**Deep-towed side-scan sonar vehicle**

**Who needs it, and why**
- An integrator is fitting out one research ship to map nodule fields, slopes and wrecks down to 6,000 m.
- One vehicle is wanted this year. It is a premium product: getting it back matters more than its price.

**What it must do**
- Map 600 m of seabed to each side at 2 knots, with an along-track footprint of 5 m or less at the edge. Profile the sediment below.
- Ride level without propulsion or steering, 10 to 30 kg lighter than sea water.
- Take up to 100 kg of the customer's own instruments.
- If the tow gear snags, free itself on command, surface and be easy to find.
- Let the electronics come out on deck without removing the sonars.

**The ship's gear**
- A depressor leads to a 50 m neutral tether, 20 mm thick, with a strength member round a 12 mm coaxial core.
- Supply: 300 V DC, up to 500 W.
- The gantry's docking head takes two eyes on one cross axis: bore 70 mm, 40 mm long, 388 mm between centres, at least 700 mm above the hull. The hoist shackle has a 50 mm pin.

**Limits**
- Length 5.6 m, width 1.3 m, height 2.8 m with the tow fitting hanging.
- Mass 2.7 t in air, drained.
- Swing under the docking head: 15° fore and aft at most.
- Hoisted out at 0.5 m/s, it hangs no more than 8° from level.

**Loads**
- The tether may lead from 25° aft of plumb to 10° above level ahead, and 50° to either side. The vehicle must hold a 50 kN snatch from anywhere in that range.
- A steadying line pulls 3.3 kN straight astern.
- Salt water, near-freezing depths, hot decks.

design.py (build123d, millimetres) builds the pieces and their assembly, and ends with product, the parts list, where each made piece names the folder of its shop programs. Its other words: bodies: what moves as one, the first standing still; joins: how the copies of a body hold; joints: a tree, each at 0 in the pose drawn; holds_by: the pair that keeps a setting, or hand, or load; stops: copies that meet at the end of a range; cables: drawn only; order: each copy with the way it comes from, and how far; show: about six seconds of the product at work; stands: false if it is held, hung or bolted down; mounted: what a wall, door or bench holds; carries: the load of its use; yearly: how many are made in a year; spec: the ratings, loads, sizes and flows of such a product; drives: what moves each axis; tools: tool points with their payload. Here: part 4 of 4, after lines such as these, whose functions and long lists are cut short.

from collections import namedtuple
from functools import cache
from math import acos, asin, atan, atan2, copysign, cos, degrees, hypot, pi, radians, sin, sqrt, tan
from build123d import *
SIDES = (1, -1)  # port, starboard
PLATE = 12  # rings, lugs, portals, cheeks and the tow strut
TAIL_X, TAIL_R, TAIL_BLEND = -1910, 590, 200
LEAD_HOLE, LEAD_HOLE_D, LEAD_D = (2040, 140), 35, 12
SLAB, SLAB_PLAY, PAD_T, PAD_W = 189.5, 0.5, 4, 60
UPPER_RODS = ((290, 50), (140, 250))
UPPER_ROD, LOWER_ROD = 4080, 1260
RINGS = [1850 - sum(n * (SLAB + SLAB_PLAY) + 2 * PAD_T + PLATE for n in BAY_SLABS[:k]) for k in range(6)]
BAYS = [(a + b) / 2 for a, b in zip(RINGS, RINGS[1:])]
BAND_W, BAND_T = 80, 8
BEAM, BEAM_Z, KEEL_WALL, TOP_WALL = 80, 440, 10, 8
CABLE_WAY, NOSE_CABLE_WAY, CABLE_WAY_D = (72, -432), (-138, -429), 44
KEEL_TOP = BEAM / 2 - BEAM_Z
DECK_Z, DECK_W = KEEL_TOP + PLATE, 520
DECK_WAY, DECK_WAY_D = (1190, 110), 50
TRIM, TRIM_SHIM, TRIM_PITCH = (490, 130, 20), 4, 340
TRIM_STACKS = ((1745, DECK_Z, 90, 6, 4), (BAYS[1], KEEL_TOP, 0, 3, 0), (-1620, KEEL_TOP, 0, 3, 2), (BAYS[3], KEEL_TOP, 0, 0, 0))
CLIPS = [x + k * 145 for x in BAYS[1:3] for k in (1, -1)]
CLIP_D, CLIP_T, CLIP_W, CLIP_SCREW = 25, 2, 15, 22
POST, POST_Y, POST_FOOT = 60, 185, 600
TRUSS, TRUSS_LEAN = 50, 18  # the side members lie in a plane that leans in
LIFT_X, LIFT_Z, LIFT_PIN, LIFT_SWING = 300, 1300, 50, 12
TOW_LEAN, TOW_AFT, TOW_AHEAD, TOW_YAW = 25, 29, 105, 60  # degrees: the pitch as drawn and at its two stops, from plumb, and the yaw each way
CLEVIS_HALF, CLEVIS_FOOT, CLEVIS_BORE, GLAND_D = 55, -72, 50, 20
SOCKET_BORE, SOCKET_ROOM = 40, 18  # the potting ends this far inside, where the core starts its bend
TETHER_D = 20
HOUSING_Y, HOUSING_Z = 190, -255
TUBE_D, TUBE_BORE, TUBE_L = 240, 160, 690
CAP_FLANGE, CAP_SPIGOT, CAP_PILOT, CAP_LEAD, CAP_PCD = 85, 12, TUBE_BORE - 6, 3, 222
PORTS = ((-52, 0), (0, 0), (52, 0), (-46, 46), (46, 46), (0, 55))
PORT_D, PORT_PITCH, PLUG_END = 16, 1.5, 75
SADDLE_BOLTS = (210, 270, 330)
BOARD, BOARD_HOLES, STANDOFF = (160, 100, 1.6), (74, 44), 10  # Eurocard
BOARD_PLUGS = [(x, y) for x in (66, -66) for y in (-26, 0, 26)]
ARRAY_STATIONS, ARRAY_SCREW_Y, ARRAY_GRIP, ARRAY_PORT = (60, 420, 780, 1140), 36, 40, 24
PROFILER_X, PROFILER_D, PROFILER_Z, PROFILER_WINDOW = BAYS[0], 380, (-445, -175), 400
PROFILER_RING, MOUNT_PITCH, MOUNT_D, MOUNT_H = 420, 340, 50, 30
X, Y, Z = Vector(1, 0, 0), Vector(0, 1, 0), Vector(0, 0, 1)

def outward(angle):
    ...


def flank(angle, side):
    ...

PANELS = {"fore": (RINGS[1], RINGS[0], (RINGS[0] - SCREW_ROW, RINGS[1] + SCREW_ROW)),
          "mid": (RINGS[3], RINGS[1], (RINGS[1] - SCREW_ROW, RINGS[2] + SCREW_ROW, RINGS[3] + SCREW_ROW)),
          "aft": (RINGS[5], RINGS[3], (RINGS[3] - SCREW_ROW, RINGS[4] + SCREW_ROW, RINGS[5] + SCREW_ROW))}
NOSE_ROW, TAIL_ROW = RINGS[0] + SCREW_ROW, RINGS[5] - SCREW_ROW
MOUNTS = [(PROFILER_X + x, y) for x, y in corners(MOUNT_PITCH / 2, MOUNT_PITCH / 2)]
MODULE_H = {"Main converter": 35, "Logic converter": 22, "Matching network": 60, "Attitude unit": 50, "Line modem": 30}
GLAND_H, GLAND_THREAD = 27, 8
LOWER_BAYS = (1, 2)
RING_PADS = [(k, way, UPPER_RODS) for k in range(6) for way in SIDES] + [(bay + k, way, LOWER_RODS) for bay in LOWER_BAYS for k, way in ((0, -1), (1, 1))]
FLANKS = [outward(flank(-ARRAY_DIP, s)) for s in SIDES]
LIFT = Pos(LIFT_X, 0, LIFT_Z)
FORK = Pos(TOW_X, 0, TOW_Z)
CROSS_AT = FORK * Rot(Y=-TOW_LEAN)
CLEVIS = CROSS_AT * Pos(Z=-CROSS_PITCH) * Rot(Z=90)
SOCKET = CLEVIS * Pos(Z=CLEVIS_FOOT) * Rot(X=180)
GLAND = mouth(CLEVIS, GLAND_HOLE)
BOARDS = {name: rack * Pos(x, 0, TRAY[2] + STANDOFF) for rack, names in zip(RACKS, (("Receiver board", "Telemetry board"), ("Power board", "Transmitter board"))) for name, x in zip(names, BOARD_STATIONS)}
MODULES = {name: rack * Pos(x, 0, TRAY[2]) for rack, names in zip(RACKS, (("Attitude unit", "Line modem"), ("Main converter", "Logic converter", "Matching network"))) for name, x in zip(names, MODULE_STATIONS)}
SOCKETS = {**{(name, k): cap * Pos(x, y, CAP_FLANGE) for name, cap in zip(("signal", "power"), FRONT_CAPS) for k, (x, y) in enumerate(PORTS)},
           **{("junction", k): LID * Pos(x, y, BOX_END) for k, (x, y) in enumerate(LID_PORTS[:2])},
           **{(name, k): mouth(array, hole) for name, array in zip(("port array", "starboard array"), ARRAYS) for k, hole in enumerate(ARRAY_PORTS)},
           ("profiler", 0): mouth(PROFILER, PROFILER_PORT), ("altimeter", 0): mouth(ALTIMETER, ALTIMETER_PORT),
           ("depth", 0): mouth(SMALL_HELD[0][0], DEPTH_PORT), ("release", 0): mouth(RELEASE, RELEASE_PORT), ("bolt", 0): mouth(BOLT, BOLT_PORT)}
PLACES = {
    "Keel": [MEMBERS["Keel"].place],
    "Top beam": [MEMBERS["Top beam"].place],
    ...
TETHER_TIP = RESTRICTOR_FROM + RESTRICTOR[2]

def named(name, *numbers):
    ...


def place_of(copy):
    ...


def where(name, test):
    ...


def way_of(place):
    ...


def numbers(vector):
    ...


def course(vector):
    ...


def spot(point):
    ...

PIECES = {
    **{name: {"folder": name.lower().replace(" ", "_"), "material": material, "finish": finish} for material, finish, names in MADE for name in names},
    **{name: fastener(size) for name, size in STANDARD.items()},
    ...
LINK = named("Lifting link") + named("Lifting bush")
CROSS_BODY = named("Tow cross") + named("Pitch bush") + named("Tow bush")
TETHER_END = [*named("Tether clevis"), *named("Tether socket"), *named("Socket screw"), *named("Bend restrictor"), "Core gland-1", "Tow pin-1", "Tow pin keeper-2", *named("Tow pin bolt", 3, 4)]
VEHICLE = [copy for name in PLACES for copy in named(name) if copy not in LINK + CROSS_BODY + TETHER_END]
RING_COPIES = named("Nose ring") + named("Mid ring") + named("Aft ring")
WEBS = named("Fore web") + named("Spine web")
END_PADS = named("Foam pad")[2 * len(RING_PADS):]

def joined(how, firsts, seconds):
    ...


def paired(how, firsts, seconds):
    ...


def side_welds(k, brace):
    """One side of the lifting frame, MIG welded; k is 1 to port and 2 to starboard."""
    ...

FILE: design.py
JOINS = [
    # The inner frame is MIG welded in a jig.
    *joined("weld", ["Keel-1"], RING_COPIES[1:]), *joined("weld", ["Top beam-1", "Spine bar-1", *named("Stringer"), *named("Foam bearer")], RING_COPIES), ["Stern plate-1", "Top beam-1", "weld"],
    *joined("weld", WEBS, ["Top beam-1", "Spine bar-1"]), *paired("weld", WEBS, RING_COPIES), *paired("weld", WEBS, [*RING_COPIES[1:], "Stern post-1"]),
    *joined("weld", ["Stern post-1"], ["Top beam-1", "Spine bar-1", "Drogue boom-1"]), ["Boom end-1", "Drogue boom-1", "weld"],
    *joined("weld", ["Keel hanger-1"], ["Keel-1", "Spine bar-1"]), *joined("weld", ["Tail cradle-1"], ["Keel-1", "Cradle band-1"]),
    *joined("weld", ["Profiler deck-1"], [*RING_COPIES[:2], "Keel-1"]), *paired("weld", named("Array pad"), [copy for copy in named("Stringer") for _ in ARRAY_STATIONS]),
    *paired("weld", named("Upper band"), RING_COPIES), *paired("weld", named("Lower band"), RING_COPIES),
    *paired("weld", named("Post lug"), named("Upper band", 2, 2, 4, 4)), *paired("weld", named("Leg lug"), named("Upper band", 3, 3, 5, 5)),
    *side_welds(1, "Port brace-1"), *side_welds(2, "Starboard brace-1"),
    *joined("weld", named("Strut web"), ["Strut flange-1", "Strut boss-1"]),  # TIG
    *paired("glue", named("Foam pad"), [RING_COPIES[k] for k, _, _ in RING_PADS for _ in SIDES]), *paired("glue", named("Docking pad"), named("Top plate", 1, 3)),  # contact adhesive
    ["Bend restrictor-1", "Tether socket-1", "glue"],  # polyurethane
    *joined("press", named("Lifting bush"), ["Lifting link-1"]), *joined("press", named("Pitch bush") + named("Tow bush"), ["Tow cross-1"]),
    *paired("press", named("Cap dowel"), named("Pressure tube", 1, 1, 2, 2)),
    *paired("glue", [pad for pad in END_PADS for _ in UPPER_RODS], named("Rod washer", 1, 3, 5, 7, 2, 4, 6, 8)),
    *paired("clamp", named("Saddle"), ["Pressure tube-1", "Blank cap-1", "Pressure tube-2", "Blank cap-2"]),
    *paired("clamp", named("Small clamp"), ["Depth sensor-1", "Strobe-1", "Radio beacon-1"]),
    *paired("clamp", named("Large clamp"), ["Release-1", "Release-1", "Transponder-1", "Transponder-1"])]


# ---- Order of assembly

def put(what, way=None, travel=0):
    what = [what] if isinstance(what, str) else list(what)
    return [{"put": what, **({"from": course(way), "travel": travel} if way else {})}]


def each(what, way, travel):
    return [step for copy in what for step in put(copy, way, travel)]


def led(copy, *moves):
    return [{"put": [copy], "path": [course(move) for move in moves]}]


def driven(what, travel, way=1):
    """Copies that go in along their own axes; those that face one way share a step."""
    steps = {}
    for copy in what:
        steps.setdefault(tuple(numbers(way_of(place_of(copy)) * way)), []).append(copy)
    return [step for axis, some in steps.items() for step in put(some, Vector(axis), travel)]


def reached(what, travel, *out):
    """Copies that are brought in from out, one by one, and then go along their own axes."""
    return [step for copy in what for step in led(copy, way_of(place_of(copy)) * travel, *out)]


def group(name, *steps):
    return [{"group": name, "steps": [step for some in steps for step in some]}]


def run_of(name, count, k):
    """The copies of a piece that belong to the k-th of several like assemblies."""
    return named(name, *range(count * k + 1, count * k + count + 1))


def sockets_of(*owners):
    return [f"Connector-{k}" for k, (owner, _) in enumerate(SOCKETS, 1) if owner in owners]


def housing_steps(k, owner):
    def on_rack(name):
        return where(name, lambda p: p.Y * SIDES[k] > 0)

    fore_rings, aft_rings = ([f"{name} O-ring-{2 * k + end}" for name in ("Inner", "Outer")] for end in (1, 2))
    screws, cap_screws = run_of("Rack screw", 4, k), run_of("Cap screw", 12, k)
    boards, modules = ([copy for name in names for copy in on_rack(name)] for names in (BOARDS, MODULES))
    chassis = group(f"{owner} rack", put(f"Connector cap-{k + 1}"), put(fore_rings, -X, 40), driven(sockets_of(owner), 30), put(f"Card rack-{k + 1}", -X, 20), driven(screws[:2], 20),
                    put(f"Rack guide-{k + 1}", -X, 20), driven(screws[2:], 20), driven(on_rack("Standoff"), 15), put(boards, Z, 30), driven(on_rack("Board screw"), 15),
                    put(modules, Z, 30), driven(on_rack("Module screw"), 15))
    blank = group(f"{owner} blank end", put(f"Blank cap-{k + 1}"), put(aft_rings, X, 40), driven([f"Vent plug-{k + 1}", f"Vent plug-{k + 5}", f"Drawing eye-{k + 1}"], 30))
    return chassis + blank + group(f"{owner} housing", put(f"Pressure tube-{k + 1}"), driven(run_of("Cap dowel", 2, k), 25), put(f"@{owner} rack", X, TUBE_L), driven(cap_screws[:6], 110),
                                   put(f"@{owner} blank end", -X, 50), driven(cap_screws[6:], 110), driven([f"Lock bar-{k + 1}"], 60), driven(run_of("Lock cap washer", 2, k), 20), driven(run_of("Lock cap screw", 2, k), 50))


def stack_steps(slabs, out):
    """The end slabs go in at the middle of their bay and slide under the bands; then the rest."""
    return [*led(slabs[0], X * BAND_W / 2, out), *led(slabs[-1], -X * BAND_W / 2, out), *each(slabs[1:-1], out.normalized(), out.length)]


def in_bay(name, bay, side):
    def middle(copy):
        return (place_of(copy) * Pos(100, 0, SLAB / 2)).position

    return [copy for copy in named(name) if RINGS[bay + 1] < middle(copy).X < RINGS[bay] and middle(copy).Y * side > 0]


def clamp_steps(k, instrument, *moves):
    clamp = group(instrument.lower(), put(f"Small clamp-{k + 1}"), put(f"{instrument}-1", Z, 200))
    return [*clamp, *led(f"@{instrument.lower()}", *moves), *reached(run_of("Small clamp washer", 2, k) + run_of("Small clamp screw", 2, k), 100, *moves)]


def collar_steps(k, *moves):
    return [*led(f"Saddle-{k}", *moves), *[step for name in ("washer", "screw") for step in driven(run_of(f"Saddle {name}", len(SADDLE_BOLTS), k - 1), 60)]]


def trim_steps(k, studs, height):
    """The k-th stack is brought in from the side at that height, and lowered over its studs."""
    stack = [copy for name in ("weight", "shim", "washer", "nut") for copy in where(f"Trim {name}", lambda p: abs(p.X - TRIM_STACKS[k][0]) < TRIM_PITCH)]
    return [step for copy in studs + stack for step in led(copy, Z * max(15, height - place_of(copy).position.Z), Y * 800)]


def through_arch(what, travel):
    """They are handed in from ahead, under the portals."""
    return [step for copy in what for step in reached([copy], travel, Vector(0, -place_of(copy).position.Y, POST_FOOT - place_of(copy).position.Z), X * 3400)]


def plugs_of(*owners):
    return [copy.replace("Connector", "Plug") for copy in sockets_of(*owners)]


def skin_screws(test):
    """The screw that pins a shell comes first."""
    return [*driven(where("Skin screw", test), 30), *driven(where("Skin bush", test) + where("Dome bush", test), 30, -1), *driven(where("Bush screw", test), 30)]


def pin_steps(pin, size, k, travel):
    return [*driven([pin], travel, -1), *led(f"{size} pin keeper-{k}", Plane(place_of(pin)).x_dir * 12, way_of(place_of(pin)) * 30), *driven(run_of(f"{size} pin bolt", 2, k - 1), 30)]


PAST_SPINE = (Y * 150, X * 60, Z * 1000)
UNDER_STRINGER = (Z * 100, Y * 700)
PAST_BOOM = (Y * 130, -Z * 1000)
ORDER = [
    # Inner frame
    *put("Keel-1"), *put(RING_COPIES[1:], Z, 1000), *each(named("Stringer", 1), FLANKS[0], 200), *each(named("Stringer", 2), FLANKS[1], 200), *put("Top beam-1", Z, 150),
    *put(["Spine bar-1", *named("Foam bearer")], X, 3900), *put(["Stern post-1", "Keel hanger-1"], Y, 600), *put("Profiler deck-1", X, 900), *put("Nose ring-1", X, 100), *put(WEBS, Y, 600), *put("Stern plate-1", -X, 50), *put(named("Lower band"), -Z, 400),
    *[step for copy in named("Upper band") for step in led(copy, X * BAND_W, Z * 700)], *put(named("Post lug") + named("Leg lug"), Z, 250), *driven(named("Array pad"), 100),
    *put("Tail cradle-1", -Z, 150), *put("Cradle band-1", -Z, 100), *put("Drogue boom-1", -X, 100), *put("Boom end-1", -X, 50),
    # Tow strut, anodes and clips
    *group("strut", put("Strut flange-1"), put("Strut web-1", X, 50), put("Strut boss-1", -Y, 200), put("Strut web-2", -Y, 50)),
    *put(named("Strut sleeve"), X, 100), *put("Strut insulator-1", X, 100), *put("@strut", X, 100), *driven(named("Strut bush"), 55, -1), *driven(named("Strut washer"), 55), *driven(named("Strut screw"), 55),
    *[step for name in ("Backing insulator", "Strut backing") for step in led(f"{name}-1", -X * 70, -Z * 300) + led(f"{name}-2", -X * 70, *UNDER_STRINGER)],
    *led("Strut nut bar-1", Z * 100, X * 250), *put("Strut nut bar-2", X, 200), *reached(named("Strut bolt", 1, 2), 90, -Z * 300), *reached(named("Strut bolt", 3, 4), 90, *UNDER_STRINGER),
    *[step for name in ("Anode", "Anode screw") for step in driven(run_of(name, 4, 0), 100) + reached(run_of(name, 4, 1), 1000)],
    *driven(named("Cable clip"), 40), *driven(named("Clip screw"), 20),
    # Arrays, and the foam under them
    *driven(named("Array shim"), 100), *driven(["Port array-1", "Starboard array-1"], 100), *driven(named("Array screw"), 80),
    *driven(sockets_of("port array", "starboard array"), 25), *driven(plugs_of("port array", "starboard array"), 20),
    *[step for k, (_, way, _) in enumerate(RING_PADS) for step in put(run_of("Foam pad", 2, k), X * way, 30)], *trim_steps(1, named("Keel stud", 1, 2), -270), *trim_steps(3, named("Keel stud", 5, 6), -270),
    *[step for bay in LOWER_BAYS for s in SIDES for step in stack_steps(in_bay("Lower foam", bay, s), -Z * 500)], *put(named("Lower tie rod"), X, 2300),
    *[step for name in ("Rod washer", "Rod nut") for copy in run_of(name, 8, 1) for step in reached([copy], 60, Z * 900 if place_of(copy).position.Z > HOUSING_Z else Y * (2 * place_of(copy).position.Y))],
    # Housings
    *housing_steps(0, "signal"), *housing_steps(1, "power"),
    *collar_steps(1, X * 45, Vector(0, 150, -500)), *collar_steps(3, X * 45, Vector(0, -150, -500)), *put(named("Slide rod"), -X, 700), *collar_steps(2, -X * 200, -Z * 60, Y * 600), *collar_steps(4, -X * 200, -Z * 60, -Y * 600),
    *put("@signal housing", -X, 1500), *put("@power housing", -X, 1500), *driven(named("Lock ring washer"), 20), *driven(named("Lock ring screw"), 90),
    *[step for name, travel in (("washer", 20), ("screw", 85), ("nut", 30)) for copy in named(f"Collar {name}") for step in reached([copy], travel, X * copysign(100, place_of(copy).position.X - BAYS[4]), Z * 900)],
    # Junction box, sensors, profiler and trim
    *group("lid", put("Junction lid-1"), put("Lid O-ring-1", -X, 30), driven(sockets_of("junction") + named("Compensator") + named("Vent plug", 3), 30)),
    *put("Junction box-1", X, 100), *reached(named("Box screw"), 75, Z * 900), *put("@lid", X, 50), *driven(named("Lid screw"), 45), *driven(named("Vent plug", 4), 30),
    *group("release", put("Release-1"), put("Large clamp-1", Z, 200), put("Large clamp-2", -Z, 200)), *put("@release", X, 300),
    *driven(run_of("Large clamp washer", 4, 0), 20), *driven(run_of("Large clamp screw", 4, 0), 140),
    *led("Altimeter-1", Z * 130, *PAST_SPINE), *reached(named("Altimeter screw"), 130, *PAST_SPINE), *clamp_steps(0, "Depth sensor", *PAST_SPINE),
    *[step for k in range(len(MOUNTS)) for step in put([*run_of("Mount plate", 2, k), f"Mount rubber-{k + 1}"], Z, 50)], *driven(run_of("Mount nut", 4, 0), 30),
    *led("Profiler ring-1", Z * 35, Y * 800), *driven(run_of("Mount nut", 4, 1), 30), *put("Profiler-1", -Z, 400), *driven(named("Profiler screw"), 130),
    *driven(sockets_of("profiler", "altimeter", "release"), 25), *reached(sockets_of("depth"), 60, X * 30, Z * 900),
    *driven(plugs_of("signal", "power", "junction", "profiler", "release"), 20), *reached(plugs_of("altimeter"), 30, *PAST_SPINE), *reached(plugs_of("depth"), 30, X * 30, Z * 900),
    *trim_steps(0, named("Deck stud", 2, 1), -205), *trim_steps(2, named("Keel stud", 3, 4), -200),
    # Upper foam: the slabs lie on the bearers while the rods go in
    *[step for bay in range(5) for s in SIDES for step in stack_steps(in_bay("Upper foam", bay, s), Y * (s * 600))],
    *[step for copy in where("Upper foam", lambda p: p.X < RINGS[5])[::-1] for step in led(copy, -X * BAND_W / 2, Y * copysign(600, Plane(place_of(copy)).x_dir.Y))], *driven(named("Upper tie rod"), UPPER_ROD),
    *put(named("Nose foam"), X, 600), *put("Nose tip foam-1", X, 400), *put(END_PADS[:2], -X, 50), *put(END_PADS[2:], X, 50),
    *driven(run_of("Rod washer", 8, 0), 40), *driven(run_of("Rod nut", 8, 0), 40),
    # Tow fork, skin and transponder
    *put("Ejector spring-1", -Z, 100), *put("Tow fork-1", -Z, 100), *driven(named("Separation washer"), 150), *driven(named("Separation bolt"), 150), *driven(sockets_of("bolt"), 100), *driven(plugs_of("bolt"), 100),
    *put([f"{length.title()} upper panel-1" for length in PANELS], Z, 700), *put([f"{length.title()} lower panel-1" for length in PANELS], -Z, 600), *skin_screws(lambda p: TAIL_ROW + 1 < p.X < NOSE_ROW - 1),
    *driven(named("Fender") + named("Fore skid") + named("Skid"), 50), *driven(named("Strip bush"), 35, -1), *driven(named("Strip screw"), 45),
    *group("port bow", put("Port nose-1"), put(named("Nose strap"), -Y, 80), driven(run_of("Strap screw", 4, 0), 30)),
    *put("@port bow", Y, 600), *put("Starboard nose-1", -Y, 600), *skin_screws(lambda p: p.X > RINGS[0]), *driven(run_of("Strap screw", 4, 1), 30), *driven(named("Grommet"), 30),
    *group("upper tail", put("Tail half-1"), put(named("Tail strap"), -Z, 80), driven(run_of("Strap screw", 8, 1), 30)),
    *put("@upper tail", Z, 700), *skin_screws(lambda p: p.X < RINGS[5] and p.Z > 0),
    *group("lower tail", put("Lower tail half-1"), *[driven(named(f"Tail {name}"), 40) for name in ("washer", "bolt", "nut")]),
    *group("beacon", put("Transponder-1"), put("Guard ring-1", Z, 30), driven(named("Guard screw"), 30)),
    *led("Large clamp-4", -X * 80, *PAST_BOOM), *led("Large clamp-3", -X * 80, *PAST_BOOM), *put("@beacon", Z, 500), *driven(run_of("Large clamp washer", 4, 1), 20), *driven(run_of("Large clamp screw", 4, 1), 140),
    *led("Stem keeper-1", -Z * 50, *PAST_BOOM), *driven(named("Keeper screw"), 30), *put("@lower tail", -Z, 700), *skin_screws(lambda p: p.X < RINGS[5] and p.Z < 0), *driven(run_of("Strap screw", 8, 2), 30),
    *driven(named("Drogue eye"), 30),
    # Lifting frame
    *group("lifting frame", put("Rear portal-1"), put(named("Post", 1, 2), X, 100), put(named("Top rail"), Z, 100), put(named("Cross beam") + named("Hoist beam"), Z, 150), put(named("Post", 3, 4), -Z, 100),
           put("Front portal-1", X, 100), put(named("Rear leg"), -X, 100), put(named("Rear foot"), -X, 50),
           *[put(f"{name}-{k}", Y * s, 150) for name in ("Upper rail", "Lower rail") for k, s in enumerate(SIDES, 1)], put(named("Mid foot"), X, 50),
           put("Port brace-1", Y, 150), put("Starboard brace-1", -Y, 150), *[put(f"Diagonal-{k}", outward(flank(TRUSS_LEAN, s)), 150) for k, s in enumerate(SIDES, 1)],
           put(named("Pin cheek"), Z, 150), put(named("Head cheek"), Z, 100), driven(named("Docking eye"), 60), put(named("Top plate"), Z, 300), put(named("Docking pad"), Z, 50),
           reached(named("Anode", 9, 10) + named("Anode screw", 9, 10), 45, Z * 300)),
    *put(named("Post shim") + named("Leg shim"), Z, 250), *put("@lifting frame", Z, 400), *through_arch(named("Frame washer"), 20), *through_arch(named("Frame bolt")[::-1], 65), *through_arch(named("Frame nut"), 35),
    *clamp_steps(1, "Strobe", X * 200), *clamp_steps(2, "Radio beacon", X * 200),
    *group("link", put("Lifting link-1"), driven(named("Lifting bush"), 30, -1), driven(named("Stop sleeve"), 60)), *put("@link", Z, 250), *led("Lifting pin shim-1", -Y * 20, Z * 300), *pin_steps("Lifting pin-1", "Lifting", 1, 100), *driven(named("Stop washer"), 20), *driven(named("Stop bolt"), 105), *driven(named("Stop nut"), 35),
    # Tow joint
    *group("cross", put("Tow cross-1"), driven(named("Pitch bush") + named("Tow bush"), 45, -1)), *put("@cross", way_of(SOCKET), 120), *pin_steps("Pitch pin-1", "Tow", 1, 200),
    *group("termination", put("Tether clevis-1"), driven(named("Core gland"), 20), driven(named("Tether socket"), 30), driven(named("Bend restrictor"), 80), driven(named("Socket screw"), 200)),
    *put("@termination", way_of(SOCKET), 120), *pin_steps("Tow pin-1", "Tow", 2, 140)]



def stop(point, way, body="vehicle"):
    return [body, spot(point), course(Vector(way).normalized())]


def on(place, z, way=1, body="vehicle"):
    return stop((place * Pos(Z=z)).position, way_of(place) * way, body)


def lead(d, first, stops, last):
    """A moulded lead from one plug to another."""
    return {"d": d, "finish": "black rubber", "through": [on(SOCKETS[first], PLUG_END), *stops, on(SOCKETS[last], PLUG_END, -1)]}


def along_keel(side, level):
    """From the second ring to the fourth, through the rings' ways and the clips."""
    clip, ring = BEAM / 2 + CLIP_T + CLIP_D / 2, CABLE_WAY[0] - 6
    return [stop((x, side * (clip if x in CLIPS else ring), CABLE_WAY[1] + 6.2 * level), -X) for x in sorted(CLIPS + RINGS[1:4], reverse=True)]


def through_deck(y):
    return stop((DECK_WAY[0], y, DECK_Z - PLATE / 2), (-0.6, 0, -0.8))


def off_array(name, k, side, drop):
    """Aft through the fourth ring's notch, then inboard under the stringer."""
    at = SOCKETS[name, k].position
    return [stop((RINGS[3] - 15, at.Y, at.Z), -X), stop((RINGS[3] - drop, side * 415, -215), (-0.5, -0.6 * side, -0.6))]


def pad(board, k):
    return (BOARDS[board] * Pos(*BOARD_PLUGS[k], BOARD[2])).position


def terminal(name, y):
    return (MODULES[name] * Pos(0, y, MODULE_H[name])).position


def wire(first, last, height=55):
    """Inside a housing, over the boards: from a connector or a terminal to a terminal."""
    if isinstance(first, tuple):
        start = [on(SOCKETS[first], -18, -1), on(SOCKETS[first], -CAP_FLANGE - CAP_SPIGOT - 5, -1)]
        first = SOCKETS[first].position - X * (CAP_FLANGE + CAP_SPIGOT)
    else:
        start = [stop(first, Z), stop(first + Z * 16, Z)]
    way = X if last.X > first.X else -X
    over = [Vector(p.X + way.X * run, (3 * p.Y + copysign(HOUSING_Y, p.Y)) / 4, HOUSING_Z + height) for p, run in ((first, 35), (last, -35))]
    over = over if abs(last.X - first.X) > 130 else [(over[0] + over[1]) / 2]
    return {"d": 2, "finish": "red rubber", "through": [*start, *[stop(p, way) for p in over], stop(last + Z * 16, -Z), stop(last, -Z)]}


# Rails: 300 V 1.7 A from the deck supply, down the tether's coaxial core to the junction box, and along the keel to the power board, which fuses it and parts power from signal;
#   48 V 8 A from the main converter to the transmitter board's fuse and store; 12 V 4 A from the logic converter over the link lead to the telemetry board, which passes it on to the receiver and the modem; each makes its own 5 V.
# The transmitter board pulses both arrays and the profiler with 740 W through the matching network. The arrays' receive leads end on the receiver board, and so does the
#   profiler's echo, from the network's isolated winding over a screened pair in a lead of its own. Altimeter, depth sensor and attitude unit end on the telemetry board.
# That board talks RS-485 to the modem beside it; the modem drives the tether over the link lead and the power board's couplers. The link lead takes 7 poles: 12 V, ground, three ping lines and the modem's pair.
# The stop button and the insulation monitor are on deck: they open the supply's contactor. The 300 V are isolated from the frame and the sea.
# Transponder, strobe, radio beacon and release have their own cells; the release fires the separation bolt.
# The tether's loop has a moulded pull-apart splice, which parts when the fork falls away; it is drawn as plain cable
CABLES = [
    {"d": TETHER_D, "finish": "white rubber", "through": [on(SOCKET, SOCKET_ROOM, 1, "tether end"), on(SOCKET, TETHER_TIP, 1, "tether end"), stop((2410, 0, -1400), (0.56, 0, -0.83), "tether end")]},
    {"d": LEAD_D, "finish": "white rubber", "through": [on(SOCKET, SOCKET_ROOM, -1, "tether end"), on(GLAND, 3 * LEAD_D - CLEVIS_HALF, 1, "tether end"), on(GLAND, GLAND_H, 1, "tether end"),
                                                       stop((2005, 190, -795), (-0.2, 1, 0)), stop((1975, 255, -690), (0, -0.2, 1)),  # slack for the joint's whole range
                                                       *[on(PLACES["Grommet"][0], z, -1) for z in (20, -25)], stop((2085, 85, -395), (0.6, -0.7, 0.3)), stop((2150, -80, -295), (0, -1, 0.4)), on(SOCKETS["junction", 1], PLUG_END, -1)]},
    {"d": 5, "finish": "red rubber", "through": [on(SOCKETS["junction", 1], -18, -1), on(SOCKETS["junction", 1], -45, -1), on(SOCKETS["junction", 0], -45), on(SOCKETS["junction", 0], -18)]},
    lead(12, ("junction", 0), [stop((2120, -225, -325), -Z), stop((2055, -185, -390), (-1, 0.3, -0.1)), stop((RINGS[0], *NOSE_CABLE_WAY), -X),
                               *[stop((PROFILER_X + s * MOUNT_PITCH / 2, -210, -420), -X) for s in SIDES], *along_keel(-1, -1)], ("power", 1)),
    lead(12, ("profiler", 0), [stop((1405, -265, -235), -X), stop((1245, -190, -240), (-0.6, 0.8, -0.1)), stop((1215, -125, -325), -Z), through_deck(-DECK_WAY[1]), *along_keel(-1, 1)], ("power", 2)),
    lead(10, ("altimeter", 0), [stop((1195, 55, -160), Y), stop((1205, 102, -225), -Z), stop((1215, 102, -325), -Z), through_deck(DECK_WAY[1] - 7), *along_keel(1, -1)], ("signal", 1)),
    lead(10, ("depth", 0), [stop((1160, 150, -230), (0.7, 0, -0.7)), stop((1215, 122, -325), -Z), through_deck(DECK_WAY[1] + 7), *along_keel(1, 1)], ("signal", 0)),
    lead(10, ("port array", 1), off_array("port array", 1, 1, 115), ("signal", 2)),
    lead(10, ("starboard array", 0), off_array("starboard array", 0, -1, 115), ("power", 0)),
    lead(10, ("port array", 0), [*off_array("port array", 0, 1, 80), stop((-225, 300, -235), -Y), stop((-230, 0, -150), -Y)], ("power", 3)),
    lead(10, ("starboard array", 1), [*off_array("starboard array", 1, -1, 80), stop((-225, -300, -235), Y), stop((-260, 0, -175), Y)], ("signal", 4)),
    lead(12, ("power", 4), [stop((-320, 0, HOUSING_Z + PORTS[4][1]), Y)], ("signal", 3)),
    lead(10, ("power", 5), [stop((-285, 0, HOUSING_Z + PORTS[5][1]), Y)], ("signal", 5)),
    lead(8, ("release", 0), [stop((2080, 110, -300), (0, -1, 0.6)), stop((2020, 0, -225), (-1, -0.2, 0.2))], ("bolt", 0)),
    wire(("power", 1), pad("Power board", 1), 20), wire(("power", 4), pad("Power board", 3), 48), wire(pad("Power board", 5), terminal("Main converter", 30), 35),
    wire(terminal("Main converter", 0), terminal("Logic converter", 0), 42), wire(terminal("Main converter", -30), pad("Transmitter board", 0), 42), wire(("power", 4), terminal("Logic converter", 30), 52),
    wire(("power", 4), pad("Transmitter board", 2), 57), wire(pad("Transmitter board", 4), terminal("Matching network", 0), 62),
    *[wire(("power", k), terminal("Matching network", y), height) for k, y, height in ((0, -30, 64), (3, -15, 66), (2, 30, 64), (5, 15, 72))],
    wire(("signal", 2), pad("Receiver board", 2), 20), wire(("signal", 4), pad("Receiver board", 0), 45), wire(("signal", 5), pad("Receiver board", 1), 36), wire(pad("Receiver board", 4), pad("Telemetry board", 1), 45),
    wire(terminal("Attitude unit", 26), pad("Telemetry board", 2), 56), wire(("signal", 3), pad("Telemetry board", 0), 58), wire(("signal", 0), pad("Telemetry board", 3), 64), wire(("signal", 1), pad("Telemetry board", 5), 70),
    wire(pad("Telemetry board", 4), terminal("Line modem", 10), 40), wire(("signal", 3), terminal("Line modem", -15), 52)]

product = {
    "name": "Deep-towed side-scan sonar vehicle, 6000 m",
    "yearly": 1,
    "pieces": PIECES,
    "bodies": {"gantry link": LINK, "vehicle": VEHICLE, "tow cross": CROSS_BODY, "tether end": TETHER_END},
    "joins": JOINS,
    "joints": [
        {"name": "lifting pin", "type": "hinge", "on": "gantry link", "moves": "vehicle", "at": spot(LIFT.position), "axis": course(-Y), "range": [-LIFT_SWING, LIFT_SWING], "holds_by": "load"},
        {"name": "tow pitch", "type": "hinge", "on": "vehicle", "moves": "tow cross", "at": spot(FORK.position), "axis": course(-Y), "range": [-TOW_AFT - TOW_LEAN, TOW_AHEAD - TOW_LEAN], "holds_by": "load"},
        {"name": "tow yaw", "type": "hinge", "on": "tow cross", "moves": "tether end", "at": spot(CLEVIS.position), "axis": course(Plane(CROSS_AT).x_dir), "range": [-TOW_YAW, TOW_YAW], "holds_by": "load"}],
    "stops": [*[{"joint": "lifting pin", "at": s * LIFT_SWING, "between": ["Stop sleeve-1", "Lifting link-1"]} for s in SIDES],
              *[{"joint": "tow pitch", "at": lean - TOW_LEAN, "between": ["Tow cross-1", "Tow fork-1"]} for lean in (-TOW_AFT, TOW_AHEAD)],
              *[{"joint": "tow yaw", "at": s * TOW_YAW, "between": ["Tether clevis-1", "Tow cross-1"]} for s in SIDES]],
    "drives": [],  # the ship tows it: no axis has a motor
    "tools": [{"on": "Keel-1", "at": spot((BAYS[3], 0, KEEL_TOP)), "payload_kg": 53},  # instruments in the fourth bay and at the bow, in place of trim weights
              {"on": "Profiler deck-1", "at": spot((TRIM_STACKS[0][0], 0, DECK_Z)), "payload_kg": 47}],
    "cables": CABLES,
    "order": ORDER,
    "show": [{"move": {"lifting pin": 9, "tow pitch": -30}, "seconds": 1.2}, {"move": {"lifting pin": -6, "tow pitch": 20}, "seconds": 1.4}, {"move": {"lifting pin": 0, "tow pitch": 65}, "seconds": 1},
             {"move": {"tow yaw": 40}, "seconds": 0.8}, {"move": {"tow yaw": -40}, "seconds": 1.2}, {"move": {"tow yaw": 0, "tow pitch": 0}, "seconds": 1}],
    "carries": [{"on": ["Keel-1"], "newtons": 13000}, {"on": ["Lower tail half-1"], "newtons": 7500}],  # the water that it lifts out of the sea, and the tail's if none had drained
    "stands": False,
    "mounted": ["Lifting link-1"],
    "spec": {"size": [2 * TAIL_R, 5000, None], "grams": 2400000, "volts": 300, "watts": 500,
             "loads": [{"on": "Tether socket-1", "newtons": 50000, "way": course(way_of(SOCKET))},
                       {"on": "Drogue eye-1", "newtons": 3300, "way": course(-X)}]},  # the sea's 610 bar acts from outside: its sum stands with the housings' sizes
}
